**Background**

A university spin-off, still working out of its laboratory, wants its first ten users to wear its prosthetic hand. They are women with a forearm amputation, and most hands on offer are too large and heavy for them. The product is a right-hand, five-fingered motorised prosthetic hand. The forearm socket carries the battery and supplies two muscle signals.

**Goals**

- The fingers settle round objects of any shape without being commanded singly.
- Fingers and thumb each close within 1 s.
- Half bent, a fingertip presses with 12.3 N and the thumb with 53 N.
- The hand holds 1 kg in a grasp that all digits share.
- It lets go when the supply is switched off.
- It senses what lies before the palm and shows its state on the back.
- Wearing parts can be renewed with hand tools.

**Constraints**

- Volume: 10 hands a year.
- Length from wrist face to longest fingertip: at most 220 mm. Width within 30 mm of the wrist face: at most 75 mm.
- Mass: at most 480 g.
- Supply: 12 V; motor rating 8 W in all.
- Wrist adapter, given: flat, with four M3 screws in two rows (24 mm apart across the hand, 6.5 mm between rows) that reach 5.5 mm into the hand, and a 4 mm dowel midway along the palm-side row.
- Dry daily use; storage in a parked car at up to 60 °C.
- Cost: at most €2,500 a hand in parts and shop time, and €1,500 of tooling in the first year.
- The maker has a prototype workshop with milling, turning, sheet cutting, welding, wood and resin work, filament printing, rubber casting and electronics benches. Outside suppliers do mouldings, castings, springs, gears and coatings.

# The design

**What two muscle signals and 480 g allow**

1. **Two drives.** Two signals command two movements well: fingers and thumb. A suitable gear motor weighs 84 g, so one per digit would take 5 × 84 = 420 g and leave 60 g for the hand. Two take 168 g. The thumb stands in fixed opposition, because a swivel would need a third drive or a hand-set joint. The price is a poor sideways key grip.

2. **Drives in an L.** Each drive is 64 mm long with its shaft.
   - Two in line need 128 mm, plus about 16 mm for the knuckles and 83 mm of middle finger: 227 mm, over the 220 mm limit.
   - Two side by side, with the fingers' 32.9 mm wide differential beside them, need 20 + 20 + 32.9 mm plus four walls of about 1.5 mm. That is 79 mm where 75 is allowed near the wrist; moved forward out of that zone, they would leave the palm's narrow end behind them unused.
   - So the thumb's drive lies across the palm behind the knuckles, and the fingers' drive along the little-finger edge. The differential fills the corner between them.

**From winch to fingertip**

3. **Motor and drum.** Both drives are the same bought unit: a 12 V, 4 W coreless motor with encoder and a 23:1 planetary gearhead, giving 0.35 N m at stall and 1,900°/s. The cord winds at 4 mm radius, so stall pulls 350 / 4 = 87.5 N. The current limit of 1.26 A, against 1.4 A at stall, makes that 79 N. A fist takes up to 26.6 mm of cord per finger. Four falls make at most 106 mm, or 4.2 turns, in 0.80 s.

4. **Fingertip force.** With both joints at 45° the tendon's lever at the middle finger's knuckle is 10 mm, and the pad is 67 mm away: 79 × 10 / 67 = 11.8 N before friction. That misses 12.3 N. A 6.5 mm drum would about reach it, but closing would take 0.99 s with nothing in hand. I keep 8 mm here, which leaves the shortfall. To bring the 9.5 N left after friction to 12.3 N, the fingers' drive must be changed before release for one with 12.3 / 9.5 = 1.3 times the torque at the same speed, about 5.2 W. That leaves 2.8 W for the thumb's, so its step drum must gear down further; what room, cords, bearings and mass these changes cost has to be worked out, and the fingertip's force measured, since the friction is an estimate.

5. **Differential.** If one finger is blocked, the rest must go on. A rocker in this bay would have to let one end lead by 26.6 mm. Even at 45° of tilt it would be 38 mm long, and the bay is 32.9 mm wide. Instead the motor cord runs round two floating sliders in parallel lanes. Each slider's front pulley carries one cord that ends in two fingers: index with middle, ring with little. Every finger tendon then has the winch's pull. The lanes give 31 mm of stroke, which leaves 4.4 mm for stretch and settling. Each slider pulley carries 2 × 87.5 = 175 N on two 683 bearings. The four tendons pull the housing against a wall of the palm with 350 N, so its screws don't take that load.

6. **The thumb's step drum.** The thumb has one fall of cord where the fingers have four, so it has speed to spare and too little force. A drum in the thumb mound takes the winch cord on a 10 mm radius and winds the tendon on 2.9 mm. The pull rises 3.45 times, to about 300 N at stall, and the thumb still closes in 0.67 s. That pull would cut into plastic, so the 0.8 mm tendon bears on two steel cross pins. The fingers' cords are 0.4 mm.

**Joints that open by themselves**

7. **Hinges.** All ten joints share one layout: a tongue with two flanged ball bearings and a torsion spring between them, on a 3 mm stainless pin held in a fork. The bearings are 7 mm across in the three long fingers' knuckles, 8 mm in the thumb and 6 mm elsewhere. A finger's middle joint holds 14 N mm on a 4.2 mm lever and first moves at 3.3 N of cord. The long fingers' knuckles need 11 / 6 = 1.8 N, so the knuckles lead and the fingers reach round an object before they curl.

8. **No brake.** The springs are meant to open the hand when current stops. A self-locking gear would save holding current, but it would keep its grip after switch-off. A hold therefore draws 0.5 A a drive.

9. **Cord ways.** PTFE liners lead the four finger tendons and the thumb's winch cord through the palm. Wherever a finger joint bends a tendon, it runs in a belled alumina eyelet. A hollow M3 brass screw in each finger's outer link holds the knot and takes up slack.

**Ten hands, no injection moulds**

10. **Printed shells.** An injection mould at, say, €3,000 would add €300 a hand for one piece, and there are ten different links. The palm, links and differential box are therefore filament-printed in ASA, which keeps its shape in a hot car better than PLA. Bearing and pin seats are reamed, since printed holes are too coarse for a press fit.

11. **Back of the hand.** The board (58 × 31.5 mm) lies on the differential's lid. Two posts on that lid carry the display, so the cover lifts off and leaves it plugged in. A camera and a distance sensor look out of the palm.

**Making**

- Filament printing: palm, ten links, differential housing and lid in ASA; two sliders and the clear back cover in PETG.
- Turning: winding pulleys, tendon pulleys and step drum in 7075-T6; spring arbors in acetal; tendon adjusters in brass; joint, cross and drum pins in 420 stainless.
- Sheet cutting: 3 mm motor plates in 6061-T6; the 1.5 mm polycarbonate display pane.
- Coiling: ten return springs in 0.7 mm spring wire.
- Casting: five silicone pads.
- Board: etched and reflowed FR4.
- Bought: gear motors, bearings, eyelets, liners, cord, dowels, inserts, screws, connectors, display and sensors.

**Assembly and service**

1. Set the palm's inserts, push in the liners and glue the eyelets that shut them in.
2. Lower the step drum with both its cords wound on, and press in its pin. Fit the sensors and wrist socket.
3. Build each digit and pin it to the palm, the middle finger before the ring finger and that before the little finger, since each would block the pin of the one before.
4. Lay the cords into the differential and lower it into the palm.
5. Drop in the drives with plates and pulleys on. One screw from the palm side draws each plate down.
6. Knot and tension the tendons, press in the thumb's cross pins and bond the pads.
7. Lay the leads in their bay, fit the lid, lock the camera's cable in its socket under the board, then fit the board. Plug in the sensor lead, and the drives' ribbons and supply lead, which share the bay beside the differential. Fit the display, then the cover.

A slit in each finger pad lets a tendon be renewed. The joint and cross pins have a tapped end by which they are drawn.

**Check against the brief**

- Adapting fingers: met; either slider, and either finger of a pair, can stop while the rest move.
- Closing within 1 s: met by calculation, 0.80 s for the fingers and 0.67 s for the thumb.
- Fingertip 12.3 N: missed. I estimate 9.5 to 11 N after friction, and 5.5 N with the finger straight.
- Thumb 53 N: to be tested; the estimate is 59 N half bent, but only 25 N straight. That is on 4 W; on 2.8 W at the same speed it would be 59 × 2.8 / 4 = 41 N, so the step drum must then gear down 1.3 times further, and the thumb closes in about 0.87 s.
- 1 kg grasp: to be tested. A 0.5 A hold leaves about 4 N a fingertip. Four fingers, two faces and a friction of 0.5 give 16 N against 9.8 N.
- Letting go when switched off: to be tested; the springs must turn the gearheads backwards. The thumb's leave only 11 / 6.4 / 3.45 = 0.5 N of cord at its winch, or 2 N mm (1.5 N mm once the step drum gears down 1.3 times further), the fingers' 1.8 × 4 = 7 N mm. If the gearheads' back-driving torque, still to be asked of the supplier, is higher, springs or gearing must change.
- Sensing and display: met, by the camera and distance sensor in the palm and the 1.5 inch display.
- Wearing parts: met for tendons and springs, though the thumb's cords need the differential lifted out; to be tested for the bearings, which are pressed in; missed for liners and pads, which sit behind or on glue. Before release, pads and palm eyelets need a hold that comes undone with hand tools; whether such pads stay on under full force has to be tested. The model doesn't yet have this hold or the changed drives: it still has glued pads and palm eyelets and two equal 4 W drives.
- Length: met, 198 mm of 220. Width near the wrist: met, about 67 mm of 75.
- Mass: met by estimate, about 419 g of 480 with the 4 W drives; to be weighed.
- 12 V and 8 W: met, two motors of 4 W.
- Wrist adapter: met; M3 inserts 24 and 6.5 mm apart, 5.7 mm long for 5.5 mm of screw, and a 4 mm dowel hole midway along the palm-side row.
- Dry use: met; there are no seals, so rain is excluded. Daily wear isn't shown: a cycle test must set when cords and springs are renewed. 60 °C storage: to be tested.
- 10 a year and cost: not costed. Printing and the absence of injection moulds serve it. Parts and shop time have yet to be added up against €2,500 a hand, and the pad moulds and other tooling against €1,500.

design.py (build123d, millimetres) builds the pieces and their assembly, and ends with product, the parts list, where each made piece names the folder of its shop programs. Its other words: bodies: what moves as one, the first standing still; joins: how the copies of a body hold; joints: a tree, each at 0 in the pose drawn; stops: copies that meet at the end of a range; couples: gears, screws, belts and cables; springs: their two ends; cables: drawn only; order: each copy with the way it comes from, and how far; show: about six seconds of the product at work; stands: false if it is held, hung or bolted down; mounted: what a wall, door or bench holds; part_of: the larger machine; yearly: how many are made in a year; spec: the ratings, loads, sizes and flows of such a product; drives: what moves each axis; tools: tool points with their payload. Part 1 of 3:

FILE: design.py
import cmath
import math
from collections import namedtuple
from functools import cache

from build123d import *


# ---------------------------------------------------------------- the hand as a whole
# A right hand, palm down: x = 0 at the wrist, fingers toward -x, thumb side -y, z = 0 on the motors' axes.
HEIGHT = 115  # of the motors' axes over the floor
RIM = -2  # where the cover meets the palm
GAP = 0.3  # between printed faces that pass each other
TIGHT = 0.03  # a reamed seat under its pin or bearing
LEAD_IN = 0.3
REACH = 16  # a cut this long is past any link's skin

# The lines of palm and thumb mound: a height, then the outline there as x, y pairs
RIM_LINE = (RIM, (8, 1), (6, 21), (-6, 32), (-22, 34.5), (-45, 38), (-70, 43.5), (-86, 46), (-98, 42), (-107, 25), (-111, 5), (-107.5, -15), (-102.5, -29), (-90, -35.5), (-70, -35), (-45, -32.5), (-22, -31), (-6, -30), (6, -19))
PALM_LINES = [
    (7.5, (2, 1), (0, 17), (-10, 25), (-25, 27), (-46, 29), (-68, 30), (-80, 29), (-88, 25), (-97, 17), (-101, 4), (-97, -5), (-90, -11), (-82, -17), (-68, -22), (-46, -23), (-24, -23), (-10, -22), (0, -14)),
    (6, (6, 1), (4, 20), (-7, 29), (-23, 31), (-45, 34), (-69, 37), (-83, 38), (-93, 33), (-104, 21), (-109.5, 4), (-103.5, -10), (-95, -18), (-85, -25), (-69, -29), (-45, -28), (-23, -27), (-7, -26), (4, -17)),
    (3, (8, 1), (6, 21), (-6, 31), (-22, 33.5), (-45, 37), (-70, 42.5), (-85, 44.5), (-96.5, 40), (-106.5, 24), (-111.5, 5), (-107, -14), (-100, -25.5), (-88, -32), (-70, -33.5), (-45, -31.5), (-22, -30), (-6, -29), (6, -19)),
    RIM_LINE,
    (-8, (7, 1), (5, 20), (-7, 30.5), (-22, 33), (-45, 36.5), (-70, 41.5), (-86, 46), (-95, 43), (-102, 25), (-106.5, 5), (-104.5, -15), (-101, -29), (-90, -34.5), (-69, -34), (-45, -32.5), (-22, -31), (-7, -28), (5, -18)),
    (-13, (5, 1), (3, 19), (-10, 26.5), (-24, 29), (-45, 32), (-69, 36.5), (-84, 42), (-92, 40), (-99, 24), (-103, 5), (-101, -13), (-96.5, -25), (-86, -30), (-67, -32.5), (-45, -32.5), (-23, -31), (-10, -26), (1, -15.5)),
    (-16, (4, 1), (1.5, 18), (-13, 21), (-29, 19), (-46, 20), (-65, 24), (-81, 33), (-89, 32), (-96, 19), (-99, 3), (-97, -11), (-90, -21), (-79, -27), (-64, -32), (-45, -32.5), (-24, -31), (-12, -25), (0, -14)),
    (-18.5, (1, 0), (-2, 13), (-17, 11), (-33, 5), (-45, 4), (-54, 3), (-61, 0), (-66, -4), (-70, -9), (-73, -14), (-75, -19), (-74, -24), (-70, -28), (-60, -32), (-45, -32.5), (-26, -31), (-15.5, -25.5), (-4, -13)),
    (-25, (-20, -15), (-24, -9), (-30, -5), (-37, -4), (-44, -4), (-50, -5), (-55, -8), (-58, -11), (-61, -15), (-63, -19), (-64, -23), (-64, -27), (-61.5, -30), (-55, -32.5), (-45, -33), (-30, -31.5), (-22.5, -27), (-20, -21)),
    (-34, (-28, -20), (-31, -15), (-35.5, -11), (-40.5, -9.5), (-45, -9.5), (-49, -10), (-52, -12), (-55, -15), (-57, -18), (-58, -21.5), (-58.5, -25), (-58, -28), (-56, -31), (-52, -33), (-45, -33.5), (-36, -32.5), (-30.5, -29), (-28, -24.5)),
]
MOUND_ANGLES = (30, 52, 72, 92, 111, 130, 149, 168, 187, 205, 223, 242, 261, 281, 302, 324, 346, 368)  # where those lines run into the thumb
MOUND_SPREAD = 4  # of the mound beside the thumb's fork
# The back cover's lines
COVER_TOP, COVER_WALL = 16, 1.4
COVER_LINES = [
    (COVER_TOP, (-10, 1), (-11, 13), (-16, 22), (-27, 27), (-47, 29), (-68, 30), (-81, 31), (-88, 28), (-90, 18), (-90, 5), (-89, -6), (-87, -13), (-81, -16), (-68, -17), (-48, -17), (-28, -17), (-17, -16), (-11, -10)),
    (14, (0, 1), (-2, 17), (-11, 25), (-25, 30), (-46, 32), (-69, 34), (-84, 37), (-94, 34), (-96, 21), (-97, 5), (-96, -10), (-93, -20), (-85, -24), (-69, -24), (-47, -23), (-25, -23), (-11, -22), (-2, -14)),
    (9, (6, 1), (4, 20), (-7, 29), (-23, 32.5), (-46, 35.5), (-70, 39.5), (-86, 42), (-97, 37.5), (-101.5, 23), (-104, 5), (-101, -13), (-96.5, -26), (-87, -31.5), (-70, -31), (-46, -29.5), (-23, -28.5), (-7, -27.5), (4, -18)),
    (4, (8, 1), (6, 21), (-6, 31.5), (-22, 34), (-45, 37.5), (-70, 42.5), (-87, 45.5), (-99, 41), (-106.5, 24), (-110, 5), (-106, -15), (-100, -27.5), (-89, -34.5), (-70, -34.5), (-45, -32), (-22, -30.5), (-6, -29.5), (6, -19)),
    RIM_LINE,
]
SEAT = [(-101.5, -40), (-103.5, -24), (-106, -8), (-107, 4), (-104.5, 17), (-100.5, 29), (-95.5, 39), (-85, 52)]  # the cover's front edge
CREST = [(-15, 5.4), (-12, 4.4), (-6, 5.4), (-3, 6.4), (3, 8), (9, 6.7), (12, 6.2), (21, 5.6), (30, 4.5), (39, 3.1), (42, 3.1)]  # y, z of the land on the ridge ahead of it
LEDGE = [(-36, -4), (-31, RIM), (-25, 1), (-8, 2), (-8, 3), (40, 3)]  # y, z of the ledge it lies on
LEDGE_BACK, CORNER_WALL = -95, (35, -69, 3)  # the raised corner: from y, back to x, up to z
WRIST_X, WRIST_RAKE = -0.5, 4
WRIST = [(-8.5, -36), (WRIST_X, -14), (WRIST_X, 17), (-9, 38)]  # plan of the wrist end
NOTCH_Y, NOTCH_W, NOTCH_FLOOR = 3.2, 15, -7
# The socket's adapter goes on with four M3 screws that reach 5.5 into their inserts; a dowel centres it and the notch clocks it
ADAPTER_Y, ADAPTER_DOWN, ADAPTER_DOWEL = (-9, 15), (4.7, 11.2), (4, 4)
M3_INSERT_D, M3_INSERT_L = 4, 5.7
COVER_SCREWS = [(-70, -30.4, RIM), (-65.5, 38.2, RIM), (-101.5, 11.5, 3)]
REAR_SCREW, REAR_FOOT_D, REAR_WAY_D, REAR_COLUMN_D, REAR_SCREW_L = (-3.7, -1.6, NOTCH_FLOOR), 4.5, 4.4, 6.2, 10  # the cover's fourth, on a foot that stands in the notch
COVER_PEG, PEG_D, PEG_L = (-102.5, -3.3, 3), 4.4, 2
COVER_LIP, COLUMN_D, COLUMN_WEBS = 2, 6.6, (-90, 90, 180, 180)  # under and round each screw's head, and the way to its wall
BOSS_D, INSERT_D, INSERT_L, CLEAR_M2, COARSE_M2, SINK_D = 7, 3, 3, 2.4, 2.6, 4.5  # round M2 screws and their inserts
HEAD_WAY_D, OPEN_WAY_W = 4.5, 3.5  # the counterbore for an ISO 4762 M2 head after DIN 974, and its mouth where it runs out through a wall
REAR_GRIP = REAR_SCREW_L - INSERT_L
COVER_GRIPS = (REAR_GRIP, COVER_LIP, COVER_LIP)  # the thumb side's screw is a long one too: its head lies above the board, where its way has room for a wall
# Rooms in the palm, in plan
CABLE_BAY, BAY_FLOOR = [(-80, 8), (-38, 8), (-38, 33), (-61, 37), (-61, 30), (-69, 30), (-69, 34), (-72.5, 34), (-74, 40.5), (-81, 41.5), (-95, 33), (-94, 30), (-80, 30)], -5
LEAD_BAY, LEAD_FLOOR = [(-70.5, 0), (-32.5, 0), (-32.5, 15.5), (-70.5, 15.5)], -9
CORD_GATE = [(-19, 11), (-7, 11), (-7, 21), (-16, 21), (-16, 15), (-19, 15)]  # from the finger winch to the differential
RIM_RELIEF = [(-68, -32), (-65, -32), (-25, -29), (-25, -26), (-68, -26)]
MOUND_ROOM = [(-67, 0.5), (-67, -16), (-62, -16), (-62, -5), (-45, -5), (-45, -27.5), (-18, -27.5), (-12, -20), (-12, 0.5), (-32.5, 0.5), (-32.5, 26), (-64, 27), (-64, 0.5)]
SENSOR_BLOCK = [(-66, 0.5), (-24, 0.5), (-24, 12.5), (-57, 12.5), (-57, 2), (-66, 2)]
MOUND_WALL, FLAT_FLOORS = 1.5, [((-70, -45), (-30, 0.5), -17), ((-33.5, 0), (-16, 0.5), -16), ((-70, 0), (0.5, 30), -15.5)]  # x and y from and to, and z

# ---------------------------------------------------------------- digits
# Each has its own frame: x toward the tip, y along the pins, z out of its back.
# knuckle, fan angle, proximal length, middle length, half width, back over the pins, pin length, fingertip, tendon anchor
Digit = namedtuple("Digit", "at fan proximal middle half top pin tip anchor")
DIGITS = {
    "index": Digit((-111, -18, -4), 1.5, 27.5, 27, 9.5, 8.5, 18, "finger", 20.5),
    "middle": Digit((-115.5, 3.2, -2), -0.3, 30.5, 29.5, 9.4, 8.5, 18, "finger", 22),
    "ring": Digit((-110.5, 24, -4), -4, 26.5, 27.5, 8.6, 7.5, 17, "finger", 20.5),
    "little": Digit((-101.5, 40.4, -6), -10.5, 19.5, 22, 7.7, 7, 15, "little", 16),
    "thumb": Digit((-46.4, -23.2, -44.8), 20, 33, 18.2, 10.6, 11.6, 21, "thumb", 19),
}
FINGERS = list(DIGITS)[:4]
THUMB_LEAN, LITTLE_ROLL = 3, 5  # the little finger closes beside the ring finger
KNUCKLE_SPREAD = {"index": 4.5, "middle": 3.5, "ring": 2, "little": -0.8}  # to each side, where it runs into the palm
BELLY, BALL = 8.3, 11.2  # palm side under the pins, and under the ball behind each knuckle
FULLNESS = 2.4  # of the sections: 2 is an ellipse
JOINT_RANGE = 90
INDEX_LANDS = 76  # in a fist its tip meets the thumb mound at this angle of its middle joint
THUMB_LANDS = 75  # with both its joints at this angle, the thumb's tip has reached the palm
# Fingertips, bent a fixed 20 degrees: x from the bend, half width, top, bottom
TIPS = {
    "finger": [(-13, 8.7, 7.5, -7.9), (0, 8.5, 7, -8), (3, 8.5, 6.1, -8.9), (10, 8.3, 3.2, -11.8), (16, 7.4, 0.6, -13), (20, 5.6, -1.6, -12.4), (22.4, 3.4, -3.8, -10.6), (23.4, 1, -6.1, -8.1)],
    "little": [(-10, 7.4, 6.6, -7.7), (0, 7.2, 6.1, -7.6), (3, 7.1, 5.2, -8.3), (9, 6.9, 2.7, -10.4), (15, 6.1, 0.1, -11.6), (18.5, 4.7, -1.8, -11.1), (20.6, 2.9, -3.6, -9.6), (21.5, 1, -5.6, -7.6)],
    "thumb": [(-6, 10.4, 10.8, -8.2), (0, 10.2, 9.9, -8.2), (3, 10, 9.3, -8.3), (8, 9.4, 8.1, -8.3), (12, 8.3, 7, -7.6), (15.5, 6.5, 5.5, -6.2), (18, 4, 3.5, -4), (19, 1.2, 1, -1.4)],
}
# Upper edge of each silicone pad, seen from the side
PADS = {
    "finger": [(-12, -5.9), (-3, -5.9), (2, -5.2), (7, -3.9), (12, -5.6), (17, -7), (26, -7.5)],
    "little": [(-9, -5.7), (-3, -5.7), (2, -4.9), (6, -3.7), (11, -5.2), (16, -6.5), (24, -7)],
    "thumb": [(-4, -5.9), (-1, -5.5), (2, -3.5), (6, -1.5), (11, -1), (15, -0.9), (22, -0.8)],
}
NAILS = {"finger": (11, 2, 27), "little": (11.5, 0.9, 27), "thumb": (10, 6.7, 20)}  # root x, z and slope
NAIL_FOLD = 0.5
PAD_TONGUES, TONGUE_R = {"finger": 6.8, "little": 5.6}, 3  # half width of a pad's rear end, and its two round corners
PAD_SLITS, PAD_SLIT_W = {"finger": (-10, -5), "little": (-7.5, -4.5)}, 1.2  # x from and to; the tendon is led round its turning pin through it
KEEL = (9, 8, 5, 2)  # the rib that locates a pad: x, length, width, depth
DIMPLE_D, DIMPLE_DEPTH = 7, 0.4  # the mock last joint
CREASE, CREASE_DEPTH = 0.8, 0.35  # its seam, which runs from the dimples over the back

# Each joint is a tongue with two flanged bearings and a return spring between them, on a pin that stands in a fork
Bearing = namedtuple("Bearing", "name d w flange_d flange_w")
BEARINGS = {"Joint": Bearing("MF63ZZ", 6, 2.5, 7.2, 0.6), "Knuckle": Bearing("F683ZZ", 7, 3, 8.1, 0.8), "Thumb": Bearing("F693ZZ", 8, 4, 9.5, 0.9)}
# a knuckle starts to close at 2.7 N even with the palm up, so the knuckles lead. A coil grows a quarter turn as its joint shuts, and still has 0.5 of end play
Spring = namedtuple("Spring", "r coils preload slot arbor")  # coil radius, turns, degrees, and the width of its slot
SPRINGS = {"Knuckle": Spring(3.9, 6, 38, 5.7, "Wide"), "Little knuckle": Spring(3.4, 7, 32, 6.4, "Narrow"), "Middle joint": Spring(3.4, 7, 49, 6.4, "Narrow")}
WIRE_D, COIL_PITCH, LEG = 0.7, 0.71, 7
LIP, SHELF, COIL_PLAY = 2.3, 1.5, 0.35  # until the pin is in, the tongue's lip keeps a spring wound and its shelf carries the coil
ARBORS, ARBOR_BORE, ARBOR_MOUTH, ARBOR_END = {"Wide": (6.4, 5.4), "Narrow": (5.5, 6.1)}, 3.1, 3.9, 4.5  # diameter and length; they carry the coils
Hinge = namedtuple("Hinge", "r neck bearing spring")  # the tongue's radius, and its half width at the back
HINGES = {
    "knuckle": Hinge(5.4, 4.6, "Knuckle", "Knuckle"),
    "middle joint": Hinge(4.9, 4.6, "Joint", "Middle joint"),
    "little knuckle": Hinge(4.9, 4.6, "Joint", "Little knuckle"),
    "thumb knuckle": Hinge(6.5, 5.2, "Thumb", "Knuckle"),
    "thumb middle joint": Hinge(6.5, 5.2, "Thumb", "Middle joint"),
}
SLIM, BARREL_EDGE, GROOVE_EDGE = ("ring", "little"), 1, 0.3  # in these fingers the tongues and the flanges' grooves are chamfered, so that the fork keeps a wall over them
NOSE_R, NOSE_SWEEP = 5.2, 2.3  # the cheek's arc has NOSE_SWEEP x the height of the back as its radius
PIN_D, PIN_WAY_D, RACE_D, STOP_PLAY = 3, 3.4, 4.2, 0.08
SIDE_GAP = 0.4  # beside the tongue, where one face of each pair is printed on support
PIN_SEAT_D, KNURL_L = PIN_D - 0.01, 1.6  # a joint pin is pushed through; its knurled end bites the near cheek
PULL_TAP, PULL_L, PULL_DRILL, PULL_DRILL_L = 1.6, 3, 1.25, 4  # a tapped hole in that end draws it out again
CORE_FLOOR, CORE_WALL, CORE_FROM = -0.4, 2.6, LEG + 0.5  # the hollow in a link, from one spring's leg on
CORD_D, THUMB_CORD_D, CORD_WAY_D = 0.4, 0.8, 2  # braided polyethylene; the thumb's tendon pulls 3.5 times as much
LINER_D, LINER_BORE, LINER_WAY_D = 2, 1, 2.5  # PTFE tube, pushed into its channel and then shut in at both ends
# Wherever a finger's joint bends its tendon, this runs in a polished ceramic eyelet that is belled at both ends
EYELET_D, EYELET_L, EYELET_BORE, BELL_R, GLUE_PLAY = 4, 3.6, 1.2, 2, 0.2
# Their throats as x, z: in the palm and the proximal link from the knuckle, and to each side of the middle joint.
# The tendon's lever is 6 to 12.5 at a knuckle and about 0.7 of that at a middle joint, so a fingertip stays out when it presses.
# In the little finger's short link one eyelet serves both joints
Guides = namedtuple("Guides", "palm first middle")
GUIDES = {
    **dict.fromkeys(("index", "middle", "ring"), Guides((-11.5, -7.2), (12, -4.8), (9, -4.2))),
    "little": Guides((-11.5, -5.8), None, (8.5, -4)),
}
WINDOW_W = 1.6  # the slot in a proximal link's palm side, through which the tendon is threaded
# A finger's tendon turns up round a pin and is knotted in a hollow M3 screw; backed out of its insert, this takes up as much as 3
ADJUSTER_D, ADJUSTER_PITCH, ADJUSTER_L, ADJUSTER_AT, ADJUSTER_BORE = 3, 0.5, 5.5, 4, 0.6
CUP_D, CUP_DEPTH, DRIVER_SLOT, ADJUSTER_EDGE = 1.6, 2.8, (1, 0.8), 0.3
TURN_PIN_D, TURN_PIN_L, TURN_PIN_Z = 2, 8, -3.1
TURN_R = (TURN_PIN_D + CORD_D) / 2
# The thumb's tendon pulls up to 300 N, so it bears on steel: it comes straight from the step drum, passes over a cross pin in the proximal link
# and ends in a spliced eye round one in the outer link. Both pins lie across the print's layers and load them in their plane
CROSS_PINS = {"proximal": (16.5, -6), "outer": (10, -4.9)}  # x, z in each link
CROSS_PIN, CROSS_PIN_AT, CROSS_R = 12, -5, (PIN_D + THUMB_CORD_D) / 2  # length and tip; each goes into a blind hole from the inner flank
THUMB_WAY_W, THUMB_WAY_Y, THUMB_WAY_ROOF = 3.4, 0.7, -3  # the slot along the proximal link's palm side, into which the tendon is laid
THUMB_BELLY, BELLY_L = 10.2, 17  # that link's palm side swells under its pin
SPLICE_L, EYE_ROOM, EYE_SLOT_W = 8, CROSS_R + 0.9, 2.4  # the eye's legs meet so far behind its pin; the room round it
HOOK_D, HOOK_Z, HOOK_WAY_D = 4.2, 2, 1.6  # the hole in the thumb's back; a hook through it holds the eye while the pin goes in

# ---------------------------------------------------------------- drives
GEAR_D, GEAR_L, GEAR_SEAM, MOTOR_D, MOTOR_L, RATIO = 20, 23.5, 12.5, 22, 24.5, 23
PILOT_D, PILOT_L, SHAFT_D, SHAFT_L, SHAFT_FLAT = 8, 2, 4, 16, 1.5
FACE_CIRCLE = 15  # the face of a 20 mm planetary gearhead: 4 x M2 round the pilot
FACE_HOLE = FACE_CIRCLE / 2 * math.sin(math.radians(45))
TIE_SCREW_R, TIE_SCREW_AT, GEAR_CLOCK = 8.7, -3, {"thumb": 0, "finger": 180}
THUMB_DRIVE, FINGER_DRIVE, THUMB_SKEW = (-88.2, -15.4, 0), (-21.5, 21.4, 0), 2.5  # middles of the gearhead faces
PLATE_T, PLATE_W, PLATE_TOP, PLATE_DEPTH, PLATE_CORNER = 3, 20, RIM, 10.5, 3.5
PLATE_NOTCH_D, PLATE_HOLE_D, PLATE_PLAY = PILOT_D + 0.2, 2.2, 0.1
FOOT_TAP, FOOT_SCREW, FOOT_GRIP = 2, 6, 1.8  # a screw from the palm side draws each plate down into its slot
WINCH_D, WINCH_BORE, DRUM_R, DRUM_L, HUB_L, WINCH_FLANGE = 15.5, SHAFT_D + 0.02, 4, 4, 5, 0.8  # the cord winds on a diameter of 8
WINCH_L = HUB_L + DRUM_L + WINCH_FLANGE
THUMB_WINCH_AT, FINGER_WINCH_AT = 3.5, 3.8  # from the gearhead's face
TIE_R, TIE_D, TIE_ANGLES = 5.2, 1.5, (212, 270, 325)
KNOT_D, KNOT_DEPTH, KNOT_EYE = 3, 2.5, 0.8  # the cord's knot lies in the first of the three holes, behind an eye that it can't pass
SET_SCREW, SET_TAP = 5, 3
DRUM_D = 2 * DRUM_R - CORD_D
WOUND = {"thumb": (3, -57), "finger": (2, -85)}  # turns that stay on each drum, and the angle at which the cord leaves it
CORD_PITCH, FIRST_TURN = 0.42, 0.6
BED_PLAY, SEAT_PLAY, SEAT_L = 0.4, 0.1, 6  # the far end of each motor lies in a close seat
# The thumb has one fall of cord where the fingers have four, so a step drum in the mound gears it down:
# the winch draws a cord off its wheel, and its barrel winds up the thumb's tendon
STEP_AT, STEP_PIN, STEP_PIN_AT, STEP_BORE = (-50.5, -26, -22.5), 24, -4.1, 3.4  # the middle of the wheel's outer face; the pin's length and its tip
WHEEL_R, WHEEL_D, WHEEL_W, WHEEL_GROOVE = 10, 21.4, 4.6, 2.6  # the cord's radius on it, and its rim
BARREL_D, BARREL_L, STEP_HUB_D, STEP_HUB_L = 5, 4.5, 11, 4.1
BARREL_R, STEP_L = (BARREL_D + THUMB_CORD_D) / 2, WHEEL_W + BARREL_L + STEP_HUB_L
# Turns with the thumb open, and the angle at which each cord leaves. Over two turns always stay on, so a knot has a quarter of its cord's pull at most
WHEEL_WOUND, BARREL_WOUND = (3.75, 143), (2.25, 180)
STEP_TIE_R, TENDON_EYE, EYE_SINKS = 7.2, 1.2, {"wheel": 1.5, "barrel": 2.4}  # the two knots lie in holes in the wheel, behind countersunk and tumbled eyes
STEP_TIES = {"wheel": (WHEEL_WOUND[1] - 360 * WHEEL_WOUND[0]) % 360,
             "barrel": round(BARREL_WOUND[1] + 360 * BARREL_WOUND[0] + math.degrees(math.acos(BARREL_R / STEP_TIE_R))) % 360}
TIE_ROOM_R, TIE_ROOM_W = STEP_TIE_R + 2, 2  # in the palm beside the wheel, where the tendon runs from its eye in to the barrel
WHEEL_RIM = (WHEEL_W - WHEEL_GROOVE) / 2
WHEEL_EYE_Z, SINK_LAND = WHEEL_RIM + KNOT_EYE, 0.1  # this eye is sunk with a drill's point, which passes between the rims
STEP_SEAT_D, STEP_SEAT_L = BEARINGS["Thumb"].d - 0.01, BEARINGS["Thumb"].w - BEARINGS["Thumb"].flange_w + 0.1
STEP_SILL, SLIT_RELIEF_W = 4, 13  # so far under the drum's axis ends the wall between its room and the mound's hollow; the width of that room's deep part at the slit
STEP_LINER = (11, 9)  # the winch cord's eyelet from the winch, and its liner's end from the wheel

# ---------------------------------------------------------------- differential
PITCH_R = 4.6  # of the cord on every small pulley
BEARING_D, BEARING_W = 7, 2  # open ball bearing 683; two in each pulley share its 175 N
BEARING_CLEARANCE = "MC6"  # wider than normal, since both rings are pressed: the outer into the pulley, the inner onto an m6 pin
PULLEY_D, PULLEY_W, GROOVE_W, PULLEY_BORE, PULLEY_EDGE = 10, 2 * BEARING_W + 0.2, 1, BEARING_D - 0.02, 0.2
KEEPER_R, SLIT_W = PULLEY_D / 2 + 0.25, 1.6  # each pulley's wall stands closer than the cord is thick, so a slack cord stays in its groove
CORD_Z = -5.5
INLET = (-13.8, 7.1)
RETURN = (INLET[0], INLET[1] - 4 * PITCH_R)
LANES = {"outer": INLET[1] - 2 * PITCH_R, "inner": INLET[1] - 6 * PITCH_R}  # outer: ring and little finger
SLIDER_PITCH, SLIDER_W, SLIDER_H, SLIDER_GAP, RACE_PLAY = 11.6, 10.6, 8, PULLEY_W + 0.5, 0.1
SLIDER_L = SLIDER_PITCH + SLIDER_W
STROKE = 31  # a fist takes 27; the rest is for the cords' stretch and settling
LANE_FRONT = -68
LANE_BACK = LANE_FRONT + SLIDER_L + STROKE
LID_T, FLOOR_T, BOX_WALL = 1.2, 1.2, 1.6
LANE_FLOOR = CORD_Z - SLIDER_H / 2 - GAP
BOX_FLOOR = LANE_FLOOR - FLOOR_T
BOX_FRONT, BOX_BACK, BOX_NEAR, BOX_FAR, BOX_EAR = LANE_FRONT - BOX_WALL, -7, -27.7, 5.2, 13.2
EAR = [(BOX_BACK, BOX_EAR), (-17.3, BOX_EAR), (-22, BOX_FAR), (BOX_FRONT, BOX_FAR), (BOX_FRONT, -26.2), (-65, BOX_NEAR)]
EAR_R = BOX_EAR - INLET[1]  # its corner follows the inlet pulley
BOX_PLAN = [*EAR, (-14, BOX_NEAR), (BOX_BACK, -23)]
LID_PLAN = [*EAR, (BOX_BACK, BOX_NEAR)]
BOX_SCREWS = [(-58.3, -10), (-30, RETURN[1])]
RIB_POCKETS, RIB_POCKET_W = [(-67.5, -62), (-54.5, -46.5), (-35.5, -33), (-27, -22)], 4  # between the lanes, x from and to
ABUTMENT = BOX_FRONT - 0.1  # the wall of the palm against which the four tendons draw the housing
KEY_X, KEY_L, KEY_W = -41, 8, 4  # stands through the lid, and takes the pull on the tops of the fixed pins
LID_PAD, REST_D, LID_PIN_D = 0.4, 2.5, PIN_D + 0.03
CORD_END, EYE_R, ANCHOR_HOLE_D = (-11.4, -22.2), 2.3, PIN_D + 0.2  # the motor tendon ends in a spliced eye round a pin, which drops in and is kept by the lid
IDLER_PIN, SLIDER_PIN = 10, 8  # lengths
# Where each finger's tendon leaves the differential, the slew and tilt of its eyelet in the palm, and its liner's way under the cross motor:
# the straight lead at each end, and two poles between them. No bend is tighter than 10
Way = namedtuple("Way", "y slew tilt leads poles")
LINER_WAYS = {
    "index": Way(LANES["inner"] - PITCH_R, -10, 17, (6.5, 9), [(-80, -27.5, -10), (-89, -28, -14)]),
    "middle": Way(LANES["inner"] + PITCH_R, -34, 10, (8.5, 26.5), [(-80, -12, -12.5), (-90, -7, -12.5)]),
    "ring": Way(LANES["outer"] - PITCH_R, -40, 8, (7.5, 12), [(-82, -2, -10), (-84, 3.5, -17)]),
    "little": Way(LANES["outer"] + PITCH_R, -29, 12, (10.5, 10), [(-83.5, 5.5, -18), (-81.5, 19.5, -13.5)]),
}

# ---------------------------------------------------------------- electronics
BOARD_AT, BOARD_L, BOARD_W, BOARD_T, BOARD_R = (-74.6, -28, 2), 58, 31.5, 1, 1.5  # its front corner on the thumb side
BOARD_HOLES, BOARD_RESTS, STANDOFF_D = [(55.3, 2.7), (11.7, 28.7), (11.7, 15.7)], [(7.5, 3), (45, 29)], 5.2
BOARD_CLEAR = 0.8  # over its edge, under the cover's column
# Molex Picoflex: the two like ones at the wrist edge are the drives', and have one pin-out
RIBBON_SOCKETS, DRIVE_WAYS = {"thumb": (53.4, 11), "finger": (53.4, 24.5)}, 6
SUPPLY_SOCKET_AT, SUPPLY_WAYS = (4.8, 22.9), 8  # the supply's is longer, so that its plug fits no other
RIBBON_W, RIBBON_BASE, RIBBON_END, RIBBON_POST, RIBBON_PITCH = 5, 1.5, 3.1, (1.7, 4.1), 1.27  # its width, its floor, and its length past the last contact
RADIO_AT, RADIO, RADIO_SHIELD = (42.6, 9.8), (11.5, 19.5, 0.7), (9.2, 13.6, 1.7)
DISPLAY_SOCKET_AT, DISPLAY_SOCKET = (22, 10.4), (21, 2.4, 3.2)
CAMERA_SOCKET_AT, RANGER_SOCKET_AT = (23.5, 29.2), (38.2, 29.2)  # the camera's is under the board
CAMERA_SOCKET, TAIL_W, TAIL_L, TAIL_PLUGGED = (14, 3.4, 1), 12.5, 4.5, 2.2  # Hirose FH34SRJ, 24-way at 0.5 pitch, and the cable's stiff end in it
CAMERA_FLEX_W, LOOP_R, LOOP_Z = 6, 1.4, 9  # that cable has a loop under the display, so it is plugged in before the board is laid down
# A pane is bonded flush into the cover and seals it; a ledge under its edge keeps it clear of the display's glass
PANE, PANE_T, PANE_R, PANE_LEDGE, PANE_PLAY = 33.6, 1.5, 2, 0.9, 0.2
DISPLAY_AT, DISPLAY_L, DISPLAY_W, DISPLAY_T = (-52.6, 8.2, COVER_TOP - PANE_T - PANE_LEDGE), 36, 34.4, 1.6
WINDOW, REBATE = 29, (1.2, 1.2)  # a frame in the cover centres the display: its width and height
# Two ribs beside that frame stand just over the finger drive, so a knock on the back goes past the glass: x, y from and to, and the drive's diameter
SADDLES, SADDLE_T, SADDLE_FOOT, SADDLE_PLAY = [(-66, (26, 30), MOTOR_D), (-33.4, (16, 27), GEAR_D)], 1.4, 7, 0.2
POST_PITCH, POST_T, POST_Y, POST_STEM = 21, 3, (4, 14), 4  # two posts on the lid carry it, so the cover lifts off and leaves it plugged in
POST_X = [DISPLAY_AT[0] + side * POST_PITCH / 2 for side in (-1, 1)]
FOAM_T, FOAM_SQUEEZE = 1.5, 0.4
POST_TOP = DISPLAY_AT[2] - DISPLAY_T - FOAM_T + FOAM_SQUEEZE
FLEX_W, FLEX_T, FLEX_R, FLEX_LEVEL, FLEX_TAB, FLEX_PLUGGED = 30, 0.3, 5, 1.2, 15.5, 3.4
CAMERA_AT, CAMERA_W, CAMERA_H, LENS_D, LENS_L = (BOARD_AT[0] + CAMERA_SOCKET_AT[0], 6.5, -14), 8, 2.5, 6.5, 3.5
RANGER_AT, RANGER, RANGER_CHIP = (-39, 7.5, -15), (9, 6, 1), (4.9, 2.5, 1.6)
SOCKET_AT, SOCKET = (-5.1, 5.2, NOTCH_FLOOR), (3.4, 8.4, 5)
SHROUD, KEYWAY = (1.5, 7.4, 2), (1.4, 1.9)  # its mouth; the keyway's width and offset, so that the plug goes in one way round only

LOW = (Align.CENTER, Align.CENTER, Align.MIN)
HIGH = (Align.CENTER, Align.CENTER, Align.MAX)


# ================================================================ frames
def knuckle(digit):
    at, fan = DIGITS[digit].at, DIGITS[digit].fan
    if digit == "thumb":
        return Pos(at) * Rot(0, 0, -fan) * Rot(0, 90 + THUMB_LEAN, 0)
    return Pos(at) * Rot(0, 0, 180 + fan) * Rot(-LITTLE_ROLL if digit == "little" else 0, 0, 0)


def hinge(digit, joint):
    return HINGES.get(f"{digit} {joint}", HINGES[joint])


def bearing_face(size):
    """From the middle of a joint to the outer face of each bearing."""
    return SPRINGS[size.spring].slot / 2 + BEARINGS[size.bearing].w


def tongue_half(size):
    return bearing_face(size) - BEARINGS[size.bearing].flange_w


def pin_side(digit):
    """The flank from which a digit's pins go in, and are drawn."""
    return 1 if digit == "index" else -1


def middle_joint(digit):
    return knuckle(digit) * Pos(DIGITS[digit].proximal, 0, 0)


def fingertip(digit):
    return middle_joint(digit) * Pos(DIGITS[digit].middle, 0, 0)


def link_eyelets(digit, link):
    """In a finger link's frame, from the palm outward; x points out of the mouth by which each goes in."""
    _, first, (x, z) = GUIDES[digit]
    back = Rot(0, 0, 180)
    if link == "outer":
        return [Pos(x, 0, z) * back]
    far = Pos(DIGITS[digit].proximal - x, 0, z)
    return [Pos(first[0], 0, first[1]) * back, far] if first else [far * back]


def cross_pin(link):
    """In a thumb link's frame, at the pin's tip; z points out of the flank from which it goes in."""
    x, z = CROSS_PINS[link]
    return Pos(x, CROSS_PIN_AT, z) * Rot(-90, 0, 0)


def palm_eyelet(digit):
    if digit == "thumb":
        start, away = on_drum("thumb", wound_through("thumb"))
        return Location(Plane(start + away * STEP_LINER[0], x_dir=-away, z_dir=way(DRIVES["thumb"], 0, 0, 1).cross(-away)))
    x, z = GUIDES[digit].palm
    return knuckle(digit) * Pos(x, 0, z) * Rot(0, 0, LINER_WAYS[digit].slew) * Rot(0, -LINER_WAYS[digit].tilt, 0)


def turn_pin(digit):
    """In the outer link's frame."""
    return Pos(DIGITS[digit].anchor - TURN_R, 0, TURN_PIN_Z)


def point(frame, x=0, y=0, z=0):
    return (frame * Pos(x, y, z)).position


def way(frame, x, y, z):
    return (point(frame, x, y, z) - point(frame)).normalized()


# z along the shaft, y up
DRIVES = {"thumb": Pos(THUMB_DRIVE) * Rot(0, 0, -THUMB_SKEW) * Rot(90, 0, 0), "finger": Pos(FINGER_DRIVE) * Rot(0, 0, 90) * Rot(90, 0, 0)}
# z from the hub's face toward the drum
WINCHES = {"thumb": DRIVES["thumb"] * Pos(0, 0, THUMB_WINCH_AT + WINCH_L) * Rot(0, 180, 0), "finger": DRIVES["finger"] * Pos(0, 0, FINGER_WINCH_AT)}
STEP_DRUM = Pos(STEP_AT) * Rot(-90, 0, 0)  # z from the wheel toward the barrel
SLIDERS = {lane: Pos(LANE_FRONT + SLIDER_L / 2, y, CORD_Z) for lane, y in LANES.items()}
PULLEYS = {
    "inlet pulley": Pos(*INLET, CORD_Z),
    "return pulley": Pos(*RETURN, CORD_Z),
    **{f"{lane} {end} pulley": frame * Pos(side * SLIDER_PITCH / 2, 0, 0) for lane, frame in SLIDERS.items() for end, side in (("motor", 1), ("finger", -1))},
}
JOINTS = [(digit, joint, frame(digit)) for digit in DIGITS for joint, frame in (("knuckle", knuckle), ("middle joint", middle_joint))]
BOARD_SCREWS, LID_RESTS = ([(BOARD_AT[0] + x, BOARD_AT[1] + y) for x, y in places] for places in (BOARD_HOLES, BOARD_RESTS))
WRIST_FACE = Pos(WRIST_X, 0, RIM) * Rot(0, 90 + WRIST_RAKE, 0)  # x down it, z out of it
WRIST_INSERTS = [WRIST_FACE * Pos(down, y, 0) for down in ADAPTER_DOWN for y in ADAPTER_Y]
WRIST_DOWEL = WRIST_FACE * Pos(ADAPTER_DOWN[1], sum(ADAPTER_Y) / 2, 0)
COVER_HEADS = [Pos(x, y, z + grip) for (x, y, z), grip in zip(COVER_SCREWS, COVER_GRIPS)]
FOOT_SCREWS = [frame * Pos(0, -PLATE_DEPTH - FOOT_GRIP, PLATE_T / 2) * Rot(90, 0, 0) for frame in DRIVES.values()]  # z out of the palm


def on_board(at):
    return Pos(BOARD_AT) * Pos(*at, BOARD_T)


CAMERA_PLUG = Pos(BOARD_AT) * Pos(*CAMERA_SOCKET_AT)
TAIL_AT = point(CAMERA_PLUG, 0, CAMERA_SOCKET[1] / 2 - TAIL_PLUGGED, -CAMERA_SOCKET[2] / 2)


def taken_up(near, far, degrees):
    """The tendon that a joint takes up between two guides, given as x, z from its pin."""
    c, s = math.cos(math.radians(degrees)), math.sin(math.radians(degrees))
    return math.dist(near, far) - math.dist(near, (far[0] * c + far[1] * s, far[1] * c - far[0] * s))


def travel(digit, degrees):
    palm, first, (x, z) = GUIDES[digit]
    return taken_up(palm, first, degrees) + taken_up((-x, z), (x, z), degrees)


def free_run(start, end, swing):
    """Length and heading of a cord between two rounds, given as x + iz; swing is the second's radius less the first's, each counted to the cord's left."""
    length = math.sqrt(abs(end - start) ** 2 - swing ** 2)
    return length, cmath.phase((end - start) / complex(length, swing))


def thumb_runs(degrees):
    """The tendon from barrel to guide pin, and from there to the anchor pin, with both joints bent so far."""
    turn = cmath.rect(1, -math.radians(degrees))
    guide, anchor = complex(*CROSS_PINS["proximal"]) * turn, (DIGITS["thumb"].proximal + complex(*CROSS_PINS["outer"]) * turn) * turn
    return free_run(complex(BARREL_IN_THUMB.X, BARREL_IN_THUMB.Z), guide, -CROSS_R - BARREL_R), free_run(guide, anchor, CROSS_R)


def thumb_paid_out(degrees):
    (first, leaves), (second, goes_on) = thumb_runs(degrees)
    return BARREL_R * leaves + first + CROSS_R * (leaves - goes_on) + second


BARREL_IN_THUMB = point(knuckle("thumb").inverse() * STEP_DRUM, 0, 0, WHEEL_W + BARREL_L - 2 * THUMB_CORD_D)  # its axis, where the tendon leaves it
FIST = travel("middle", JOINT_RANGE)
FINGER_TURN = math.degrees(4 * FIST / DRUM_R)  # four falls of cord carry the two sliders
STEP_TURN = math.degrees((thumb_paid_out(0) - thumb_paid_out(THUMB_LANDS)) / BARREL_R)
THUMB_TURN = STEP_TURN * WHEEL_R / DRUM_R


# ================================================================ sculpted bodies
def faired(rows, count, easing):
    """Rows at even steps, on curves that follow the given rows and never overshoot them; each easing evens them further."""
    steps = [math.sqrt(max(abs(v - u) for u, v in zip(a, b))) for a, b in zip(rows, rows[1:])]
    rates = [[(v - u) / h for u, v in zip(a, b)] for a, b, h in zip(rows, rows[1:], steps)]
    slopes = [rates[0], *([2 * p * q / (p + q) if p * q > 0 else 0 for p, q in zip(a, b)] for a, b in zip(rates, rates[1:])), rates[-1]]
    out = []
    for i in range(count):
        s, k = i * sum(steps) / (count - 1), 0
        while k < len(steps) - 1 and s > steps[k]:
            s, k = s - steps[k], k + 1
        t, h = s / steps[k], steps[k]
        out.append([(1 + 2 * t) * (1 - t) ** 2 * a + t * (1 - t) ** 2 * h * p + t * t * (3 - 2 * t) * b + t * t * (t - 1) * h * q
                    for a, b, p, q in zip(rows[k], rows[k + 1], slopes[k], slopes[k + 1])])
    for _ in range(easing):
        out[1:-1] = [[(p + 2 * q + r) / 4 for p, q, r in zip(*three)] for three in zip(out, out[1:], out[2:])]
    return out


def loop(points):
    return Wire([Edge.make_spline(points, periodic=True, parameters=list(range(len(points) + 1)))])


def oval(half, top, bottom, degrees):
    """y and z on a digit's section, so many degrees round from its back."""
    c, s = math.cos(math.radians(degrees)), math.sin(math.radians(degrees))
    r = (abs(c) ** FULLNESS + abs(s) ** FULLNESS) ** (-1 / FULLNESS)
    return half * r * s, (top + bottom) / 2 + (top - bottom) / 2 * r * c


def limb(rows, count, easing=0):
    """A smooth solid along x through rows of x, half width, top and bottom."""
    return Solid.make_loft([loop([(x, *oval(*size, 180 + 22.5 * k)) for k in range(16)]) for x, *size in faired(rows, count, easing)])


def hull(outlines, count, easing=0):
    """A smooth solid through closed outlines of x, y, z points."""
    rows = faired([[v for p in outline for v in p] for outline in outlines], count, easing)
    return Solid.make_loft([loop(list(zip(r[::3], r[1::3], r[2::3]))) for r in rows])


def inset(line, wall, drop=0):
    """One of the hand's lines as x, y, z points, moved inward by wall and down by drop."""
    z, *plan = line
    across = [Vector(a[1] - b[1], b[0] - a[0]).normalized() for a, b in zip(plan[-1:] + plan[:-1], plan[1:] + plan[:1])]
    return [(x + wall * n.X, y + wall * n.Y, z - drop) for (x, y), n in zip(plan, across)]


@cache
def palm_skin():
    half, top = DIGITS["thumb"].half, DIGITS["thumb"].top
    root = [[tuple(point(knuckle("thumb"), x, *oval(half, top, -BELLY, a))) for a in MOUND_ANGLES] for x in (-3, 8)]
    return hull([inset(line, 0) for line in PALM_LINES] + root, 26, 1)


@cache
def outer_skin(digit, less=0):
    size = DIGITS[digit]
    root = [(x, size.half, size.top, -BELLY) for x in (-hinge(digit, "middle joint").r - 1.2, 3)]
    rows = root + [(size.middle + x, *section) for x, *section in TIPS[size.tip]]
    return limb([(x, half - less, top - less, bottom + less) for x, half, top, bottom in rows], 28, 1)


def knuckle_skin(digit):
    half, top, spread = DIGITS[digit].half, DIGITS[digit].top, KNUCKLE_SPREAD[digit]
    ball = BALL - (GUIDES[digit].palm[1] - GUIDES["middle"].palm[1])
    return limb([(-17, half + spread, top + 0.2, 1.5 - ball), (-13, half + spread / 1.4, top + 0.4, -ball), (-8, half + spread / 2.6, top + 0.5, -ball),
                 (0, half, top, -BELLY), (7, half, top, -BELLY)], 12)


# ================================================================ the joint, as what is cut from each link
def barrel(digit, outline, half, edge):
    """A tongue, or a room in the fork, from its outline; in a slim finger the edges that run over its back are chamfered."""
    with BuildPart() as tongue:
        extrude(outline, amount=half, both=True)
        if digit in SLIM:
            rims = tongue.edges().filter_by(Axis.Y, reverse=True)
            chamfer(rims.filter_by(GeomType.CIRCLE) + rims.filter_by(Axis.X).group_by(Axis.Z)[-1], edge)
    return tongue.part


@cache
def fork_room(digit, joint, spread=0):
    """Leaves two round-nosed cheeks, a roof whose end is the open stop, and a bevel that is the closed one."""
    size, half, top = hinge(digit, joint), DIGITS[digit].half + spread, DIGITS[digit].top
    clear, flange = size.r + GAP, BEARINGS[size.bearing].flange_d / 2 + GAP
    with BuildPart() as room:
        # a groove in each cheek passes the bearing's flange; a boss in it touches the inner ring only
        with BuildSketch(Plane.XZ, mode=Mode.PRIVATE) as groove:
            Circle(flange)
            Polygon((0, flange), (-flange, 0), (-flange, -flange), (0, -NOSE_R - 1), (NOSE_R + 1, -NOSE_R - 1), (NOSE_R + 1, flange), align=None)
        add(barrel(digit, groove.sketch, bearing_face(size) + SIDE_GAP, GROOVE_EDGE))
        with Locations(*(Rot(90 * side, 0, 0) * Pos(0, 0, bearing_face(size) + RACE_PLAY) for side in (1, -1))):
            Cone(RACE_D / 2, RACE_D / 2 + 1, 1, align=LOW, mode=Mode.SUBTRACT)
        with BuildSketch(Plane.XZ):
            with BuildLine():
                nose = JernArc((NOSE_R, 0), (0, 1), NOSE_SWEEP * top, 32)
                heel = JernArc((NOSE_R, 0), (0, -1), NOSE_R, -135)
                under = -BELLY - 2 * GAP
                Polyline(nose @ 1, (REACH, (nose @ 1).Y), (REACH, -REACH), (under, -REACH), (under, under), heel @ 1)
            make_face()
        extrude(amount=half + GAP, both=True)
        with BuildSketch(Plane.XZ, mode=Mode.PRIVATE) as outline:
            Circle(clear)
            Polygon((0, clear), (0, -NOSE_R - 1), (NOSE_R + 1, -NOSE_R - 1), (NOSE_R + 1, clear), align=None)
        add(barrel(digit, outline.sketch, tongue_half(size) + SIDE_GAP, BARREL_EDGE))
        with Locations((-STOP_PLAY, 0, 0)):
            Box(NOSE_R + 1, 2 * (size.neck + SIDE_GAP), REACH, align=(Align.MIN, Align.CENTER, Align.MIN))
        add(leg_pocket(size, -1))
        Cylinder(PIN_SEAT_D / 2, 2 * half + 2 * GAP, rotation=(90, 0, 0))
    return room.part


@cache
def tongue_room(digit, joint):
    """Leaves a barrel with two bearing seats; the spring goes into it from behind, between lip and shelf."""
    size = hinge(digit, joint)
    spring, bore, half = SPRINGS[size.spring], BEARINGS[size.bearing].d, tongue_half(size)
    roof = spring.r + WIRE_D / 2
    with BuildPart() as room:
        with BuildSketch(Plane.XZ):
            with BuildLine():
                nose = JernArc((NOSE_R + GAP, 0), (0, 1), NOSE_SWEEP * DIGITS[digit].top + GAP, 32)
                heel = JernArc((NOSE_R + GAP, 0), (0, -1), NOSE_R + GAP, -45)
                Polyline(nose @ 1, (-REACH, (nose @ 1).Y), (-REACH, -REACH), (REACH, -REACH), heel @ 1)
            make_face()
        extrude(amount=REACH, both=True)
        with BuildSketch(Plane.XZ, mode=Mode.PRIVATE) as outline:
            Circle(size.r)
            Polygon((0, 0), (REACH, -REACH), (REACH, size.r), (0, size.r), align=None)
        add(barrel(digit, outline.sketch, half, BARREL_EDGE), mode=Mode.SUBTRACT)
        Box(REACH, 2 * size.neck, REACH, align=(Align.MIN, Align.CENTER, Align.MIN), mode=Mode.SUBTRACT)
        with BuildSketch(Plane.XZ):
            with BuildLine():
                cradle = CenterArc((0, 0), roof + COIL_PLAY, -90, 90)  # round like the barrel, so that the shelf has an even wall
                floor, back = cradle @ 0, cradle @ 1
                Polyline(back, (back.X, roof), (-LIP, roof), (-LIP, REACH), (-REACH, REACH), (-REACH, -REACH), (-SHELF, -REACH), (-SHELF, floor.Y), floor)
            make_face()
        extrude(amount=spring.slot / 2, both=True)
        add(leg_pocket(size, 1))
        Cylinder((bore - TIGHT) / 2, 2 * half + GAP, rotation=(90, 0, 0))
        with Locations(*(Rot(90 * side, 0, 0) * Pos(0, 0, half + LEAD_IN / 2) for side in (1, -1))):
            Cone(bore / 2 - LEAD_IN / 2, bore / 2 + LEAD_IN, 1.5 * LEAD_IN, align=HIGH)
    return room.part


def leg_pocket(size, side):
    """A spring's leg bears on this pocket's roof."""
    spring = SPRINGS[size.spring]
    with BuildPart() as pocket:
        with Locations((side * (LEG + 1) / 2, 0, spring.r + WIRE_D / 2)):
            Box(LEG + 1, spring.slot, 2, align=HIGH)
    return pocket.part


@cache
def eyelet_seat(open_below=True):
    """An eyelet is brought in from the palm side, ahead of its seat, and pushed home."""
    d, reach = EYELET_D + GLUE_PLAY, EYELET_L + GAP
    with BuildPart() as seat:
        with BuildSketch(Plane.YZ.offset(-EYELET_L / 2)):
            Circle(d / 2)
        extrude(amount=EYELET_L + reach)
        if open_below:
            with Locations((EYELET_L / 2, 0, 0)):
                Box(reach, d, REACH / 2, align=(Align.MIN, Align.CENTER, Align.MAX))
    return seat.part


def cord_groove(start, end, top, width=CORD_WAY_D, aside=0):
    """Open to the palm side, where the tendon lifts as a joint closes."""
    with BuildPart() as groove:
        with Locations(((start + end) / 2, aside, top)):
            Box(end - start, width, REACH / 2 + 1, align=HIGH)
    return groove.part


def drilled(d, depth):
    """A blind hole down from z = 0, with the drill's point."""
    with BuildPart() as hole:
        Cylinder(d / 2, depth, align=HIGH)
        with Locations((0, 0, -depth)):
            Cone(0, d / 2, 0.3 * d, align=HIGH)
    return hole.part


def rod(start, end, d):
    start, end = Vector(start), Vector(end)
    return Solid.make_cylinder(d / 2, (end - start).length, Plane(start, z_dir=end - start))

# ================================================================ digits
def core_room(digit, end):
    """Gabled toward the flanks, so that it prints without support."""
    side, roof = DIGITS[digit].half - CORE_WALL, DIGITS[digit].top - CORE_WALL
    gable = (roof - CORE_FLOOR) / 2
    with BuildPart() as room:
        with BuildSketch(Plane.YZ.offset(CORE_FROM)):
            flank = [(side - gable, CORE_FLOOR), (side, CORE_FLOOR + gable), (side - gable, roof)]
            Polygon(*flank, *((-y, z) for y, z in flank[::-1]), align=None)
        extrude(amount=end - CORE_FROM)
    return room.part


def pin_seat(length):
    """A blind, reamed hole for a pin whose tip is at z = 0."""
    with BuildPart() as seat:
        with Locations((0, 0, -GAP)):
            Cylinder(PIN_SEAT_D / 2, length + REACH, align=LOW)
            add(drilled(PIN_D - 0.2, 0.5))
    return seat.part


def pin_mouth(digit, side):
    """The lead-in round a joint pin's end."""
    with BuildPart() as mouth:
        with Locations(Rot(-90 * side, 0, 0) * Pos(0, 0, DIGITS[digit].half - LEAD_IN - GAP)):
            Cone(PIN_D / 2 - GAP, PIN_D / 2 + 2 * LEAD_IN, 2 * LEAD_IN + GAP, align=LOW)
    return mouth.part


def proximal_skin(digit):
    length, half, top = DIGITS[digit].proximal, DIGITS[digit].half, DIGITS[digit].top
    swell = [(CROSS_PINS["proximal"][0] + k * BELLY_L / 2, BELLY if k else THUMB_BELLY) for k in (-1, 0, 1)] if digit == "thumb" else []
    rows = [(-hinge(digit, "knuckle").r - 1.2, BELLY), *swell, (length + 7, BELLY)]
    return limb([(x, half, top, -belly) for x, belly in rows], 17 if swell else 2)


def proximal_link(digit):
    length = DIGITS[digit].proximal
    with BuildPart() as link:
        add(proximal_skin(digit))
        add(tongue_room(digit, "knuckle"), mode=Mode.SUBTRACT)
        with Locations((length, 0, 0)):
            add(fork_room(digit, "middle joint"), mode=Mode.SUBTRACT)
            add([pin_mouth(digit, side) for side in (1, -1)], mode=Mode.SUBTRACT)
        add(core_room(digit, length - CORE_FROM), mode=Mode.SUBTRACT)
        if digit == "thumb":
            add(cord_groove(-LIP, length, THUMB_WAY_ROOF, THUMB_WAY_W, THUMB_WAY_Y), mode=Mode.SUBTRACT)
            add(pin_seat(CROSS_PIN).moved(cross_pin("proximal")), mode=Mode.SUBTRACT)
        else:
            # the tendon's way: a groove to the first eyelet, then a groove on from it if it is the only one, or else the window between the two
            eyelets = link_eyelets(digit, "proximal")
            first, last = eyelets[0].position, eyelets[-1].position
            with Locations(*eyelets):
                add(eyelet_seat(), mode=Mode.SUBTRACT)
            add(cord_groove(-LIP, first.X - EYELET_L, first.Z + EYELET_D / 2 - GAP), mode=Mode.SUBTRACT)
            if len(eyelets) == 1:
                add(cord_groove(last.X + EYELET_L / 2, length, last.Z + CORD_WAY_D / 2), mode=Mode.SUBTRACT)
            else:
                with Locations(((first.X + last.X) / 2, 0, last.Z + CORD_WAY_D / 2)):
                    Box(last.X - first.X - EYELET_L, WINDOW_W, REACH, align=HIGH, mode=Mode.SUBTRACT)
    return link.part


@cache
def pad_room(tip):
    """All that lies under a pad's glue face, in the fingertip's frame."""
    edge = PADS[tip]
    with BuildPart() as room:
        with BuildSketch(Plane.XZ):
            with BuildLine():
                Spline(*edge)
                Polyline(edge[-1], (edge[-1][0], -2 * REACH), (edge[0][0] - 5, -2 * REACH), edge[0])
            make_face()
        extrude(amount=REACH, both=True)
        x, length, width, depth = KEEL
        with BuildSketch(Plane.XY.offset(edge[4][1] - depth)):
            with Locations((x, 0)):
                SlotOverall(length, width)
        extrude(amount=REACH, taper=-5, mode=Mode.SUBTRACT)
        # the two round corners of its rear end, with draft
        for side in (1, -1) if tip in PAD_TONGUES else ():
            with BuildSketch(Plane.XY.offset(edge[0][1] + 1)):
                with Locations((edge[0][0] + TONGUE_R, side * (PAD_TONGUES[tip] - TONGUE_R))):
                    Rectangle(REACH, REACH, align=(Align.MAX, Align.MIN if side > 0 else Align.MAX))
                    Circle(TONGUE_R, mode=Mode.SUBTRACT)
            extrude(amount=REACH / 2, dir=(-0.2, 0.05 * side, -1), mode=Mode.SUBTRACT)
    return room.part


def outer_link(digit):
    length, tip, anchor = DIGITS[digit].middle, DIGITS[digit].tip, DIGITS[digit].anchor
    nail_x, nail_z, slope = NAILS[tip]
    _, half, high, low = TIPS[tip][1]
    with BuildPart() as crease:
        with BuildSketch(Plane.XZ):
            with BuildLine():
                JernArc((length + DIMPLE_D / 2, (high + low) / 2), (0, 1), NOSE_SWEEP * REACH, 18)
                offset(amount=CREASE / 2)
            make_face()
        extrude(amount=REACH, both=True)
        add(outer_skin(digit, CREASE_DEPTH), mode=Mode.SUBTRACT)
    with BuildPart() as link:
        add(outer_skin(digit))
        add(tongue_room(digit, "middle joint"), mode=Mode.SUBTRACT)
        with Locations((length, 0, 0)):
            add(pad_room(tip), mode=Mode.SUBTRACT)
        # the nail, and the fold at its root
        with BuildSketch(Plane.XZ):
            with Locations((length + nail_x, nail_z)):
                Polygon((0, -NAIL_FOLD), (NAIL_FOLD, -NAIL_FOLD), (1.5 * NAIL_FOLD, 0), (REACH, 0), (REACH, 3), (-2, 3), align=None, rotation=-slope)
        extrude(amount=REACH, both=True, mode=Mode.SUBTRACT)
        # the mock last joint: a dimple on each flank, and on the fingers a seam
        for side in (1, -1):
            with Locations(Pos(length, side * (half - DIMPLE_DEPTH), (high + low) / 2) * Rot(-90 * side, 0, 0)):
                Cylinder(DIMPLE_D / 2, 2, align=LOW, mode=Mode.SUBTRACT)
        if digit != "thumb":
            add(crease.part, mode=Mode.SUBTRACT)
            add(core_room(digit, anchor - M3_INSERT_D / 2 - CORE_WALL), mode=Mode.SUBTRACT)
        # the tendon's way to its end, which is reached from the back
        if digit == "thumb":
            x, z = CROSS_PINS["outer"]
            with BuildSketch(Plane.XZ):
                with Locations((x, z)):
                    Circle(EYE_ROOM)
                Polygon((-LIP, THUMB_WAY_ROOF), (x, z + EYE_ROOM), (x + EYE_ROOM, z), (x + EYE_ROOM, -REACH), (-LIP, -REACH), align=None)
            extrude(amount=EYE_SLOT_W / 2, both=True, mode=Mode.SUBTRACT)
            add(pin_seat(CROSS_PIN).moved(cross_pin("outer")), mode=Mode.SUBTRACT)
            with Locations((anchor, 0, HOOK_Z)):
                Cylinder(HOOK_D / 2, REACH, align=LOW, mode=Mode.SUBTRACT)
            add(rod((x, 0, z), (anchor, 0, HOOK_Z + 1), HOOK_WAY_D), mode=Mode.SUBTRACT)
        else:
            eyelet, = link_eyelets(digit, "outer")
            throat = eyelet.position
            add(eyelet_seat().moved(eyelet), mode=Mode.SUBTRACT)
            add(cord_groove(-LIP, throat.X - EYELET_L, throat.Z + EYELET_D / 2 - GAP), mode=Mode.SUBTRACT)
            # the insert's hole runs on into the turning pin's slot
            with Locations((anchor, 0, TURN_PIN_Z)):
                Cylinder(M3_INSERT_D / 2, REACH, align=LOW, mode=Mode.SUBTRACT)
                Cylinder(CORD_WAY_D / 2 + 0.2, REACH, align=HIGH, mode=Mode.SUBTRACT)
            add(rod(throat, (anchor, 0, TURN_PIN_Z - TURN_R), CORD_WAY_D), mode=Mode.SUBTRACT)
            # the pin goes in under the pad, and the tendon draws it to the end of its slot
            with BuildSketch(Plane.XZ):
                with Locations((turn_pin(digit).position.X, TURN_PIN_Z)):
                    Circle((TURN_PIN_D + GLUE_PLAY / 2) / 2)
                    Rectangle(TURN_PIN_D + GLUE_PLAY / 2, REACH, align=(Align.CENTER, Align.MAX))
            extrude(amount=(TURN_PIN_L + GAP) / 2, both=True, mode=Mode.SUBTRACT)
    return link.part


def pad_skin(tip):
    digit = {"finger": "ring", "little": "little", "thumb": "thumb"}[tip]
    return outer_skin(digit).moved(Pos(-DIGITS[digit].middle, 0, 0))


def pad_blank(tip):
    """What the mould's cavity gives a pad: the fingertip's skin, less the threading slit."""
    with BuildPart() as blank:
        add(pad_skin(tip))
        if tip in PAD_SLITS:
            start, end = PAD_SLITS[tip]
            with BuildSketch(Plane.XY.offset(PADS[tip][0][1] + 1)):
                with Locations(((start + end) / 2, 0)):
                    SlotOverall(end - start, PAD_SLIT_W)
            extrude(amount=-REACH / 4, taper=-2, mode=Mode.SUBTRACT)
    return blank.part


def pad(tip):
    with BuildPart() as silicone:
        add(pad_blank(tip))
        add(pad_room(tip), mode=Mode.INTERSECT)
    return silicone.part


def make_index_proximal():
    return proximal_link("index")


def make_middle_proximal():
    return proximal_link("middle")


def make_ring_proximal():
    return proximal_link("ring")


def make_little_proximal():
    return proximal_link("little")


def make_thumb_proximal():
    return proximal_link("thumb")


def make_index_outer():
    return outer_link("index")


def make_middle_outer():
    return outer_link("middle")


def make_ring_outer():
    return outer_link("ring")


def make_little_outer():
    return outer_link("little")


def make_thumb_outer():
    return outer_link("thumb")


def make_finger_pad():
    return pad("finger")


def make_little_pad():
    return pad("little")


def make_thumb_pad():
    return pad("thumb")


def joint_pin(length):
    """Its knurled end is at z = 0."""
    with BuildPart() as pin:
        Cylinder(PIN_D / 2, length, align=LOW)
        chamfer(pin.edges().sort_by(Axis.Z)[-1], LEAD_IN)
        Cylinder(PULL_TAP / 2, PULL_L, align=LOW, mode=Mode.SUBTRACT)
        Cylinder(PULL_DRILL / 2, PULL_DRILL_L, align=LOW, mode=Mode.SUBTRACT)
    return pin.part


def make_joint_pin_15():
    return joint_pin(15)


def make_joint_pin_17():
    return joint_pin(17)


def make_joint_pin_18():
    return joint_pin(18)


def make_joint_pin_21():
    return joint_pin(21)


def make_thumb_cross_pin():
    return joint_pin(CROSS_PIN)


def make_step_drum_pin():
    return joint_pin(STEP_PIN)


def spring_path(kind):
    """Coiled about z; flexing the joint winds it tighter."""
    length = SPRINGS[kind].coils * COIL_PITCH
    coil = Edge.make_helix(COIL_PITCH, length, SPRINGS[kind].r, center=(0, 0, -length / 2))
    return Wire([Edge.make_line(coil @ 0 - (coil % 0) * LEG, coil @ 0), coil, Edge.make_line(coil @ 1, coil @ 1 + (coil % 1) * LEG)])


SPRING_SEAT = Location(Plane((0, 0, 0), x_dir=(0, 0, 1), z_dir=(0, 1, 0)))  # in a joint's frame


def return_spring(kind):
    path = spring_path(kind)
    with BuildPart() as spring:
        with BuildSketch(Plane(path @ 0, z_dir=path % 0)):
            Circle(WIRE_D / 2)
        sweep(path=path, is_frenet=True)
    return spring.part


def make_knuckle_spring():
    return return_spring("Knuckle")


def make_little_knuckle_spring():
    return return_spring("Little knuckle")


def make_middle_joint_spring():
    return return_spring("Middle joint")
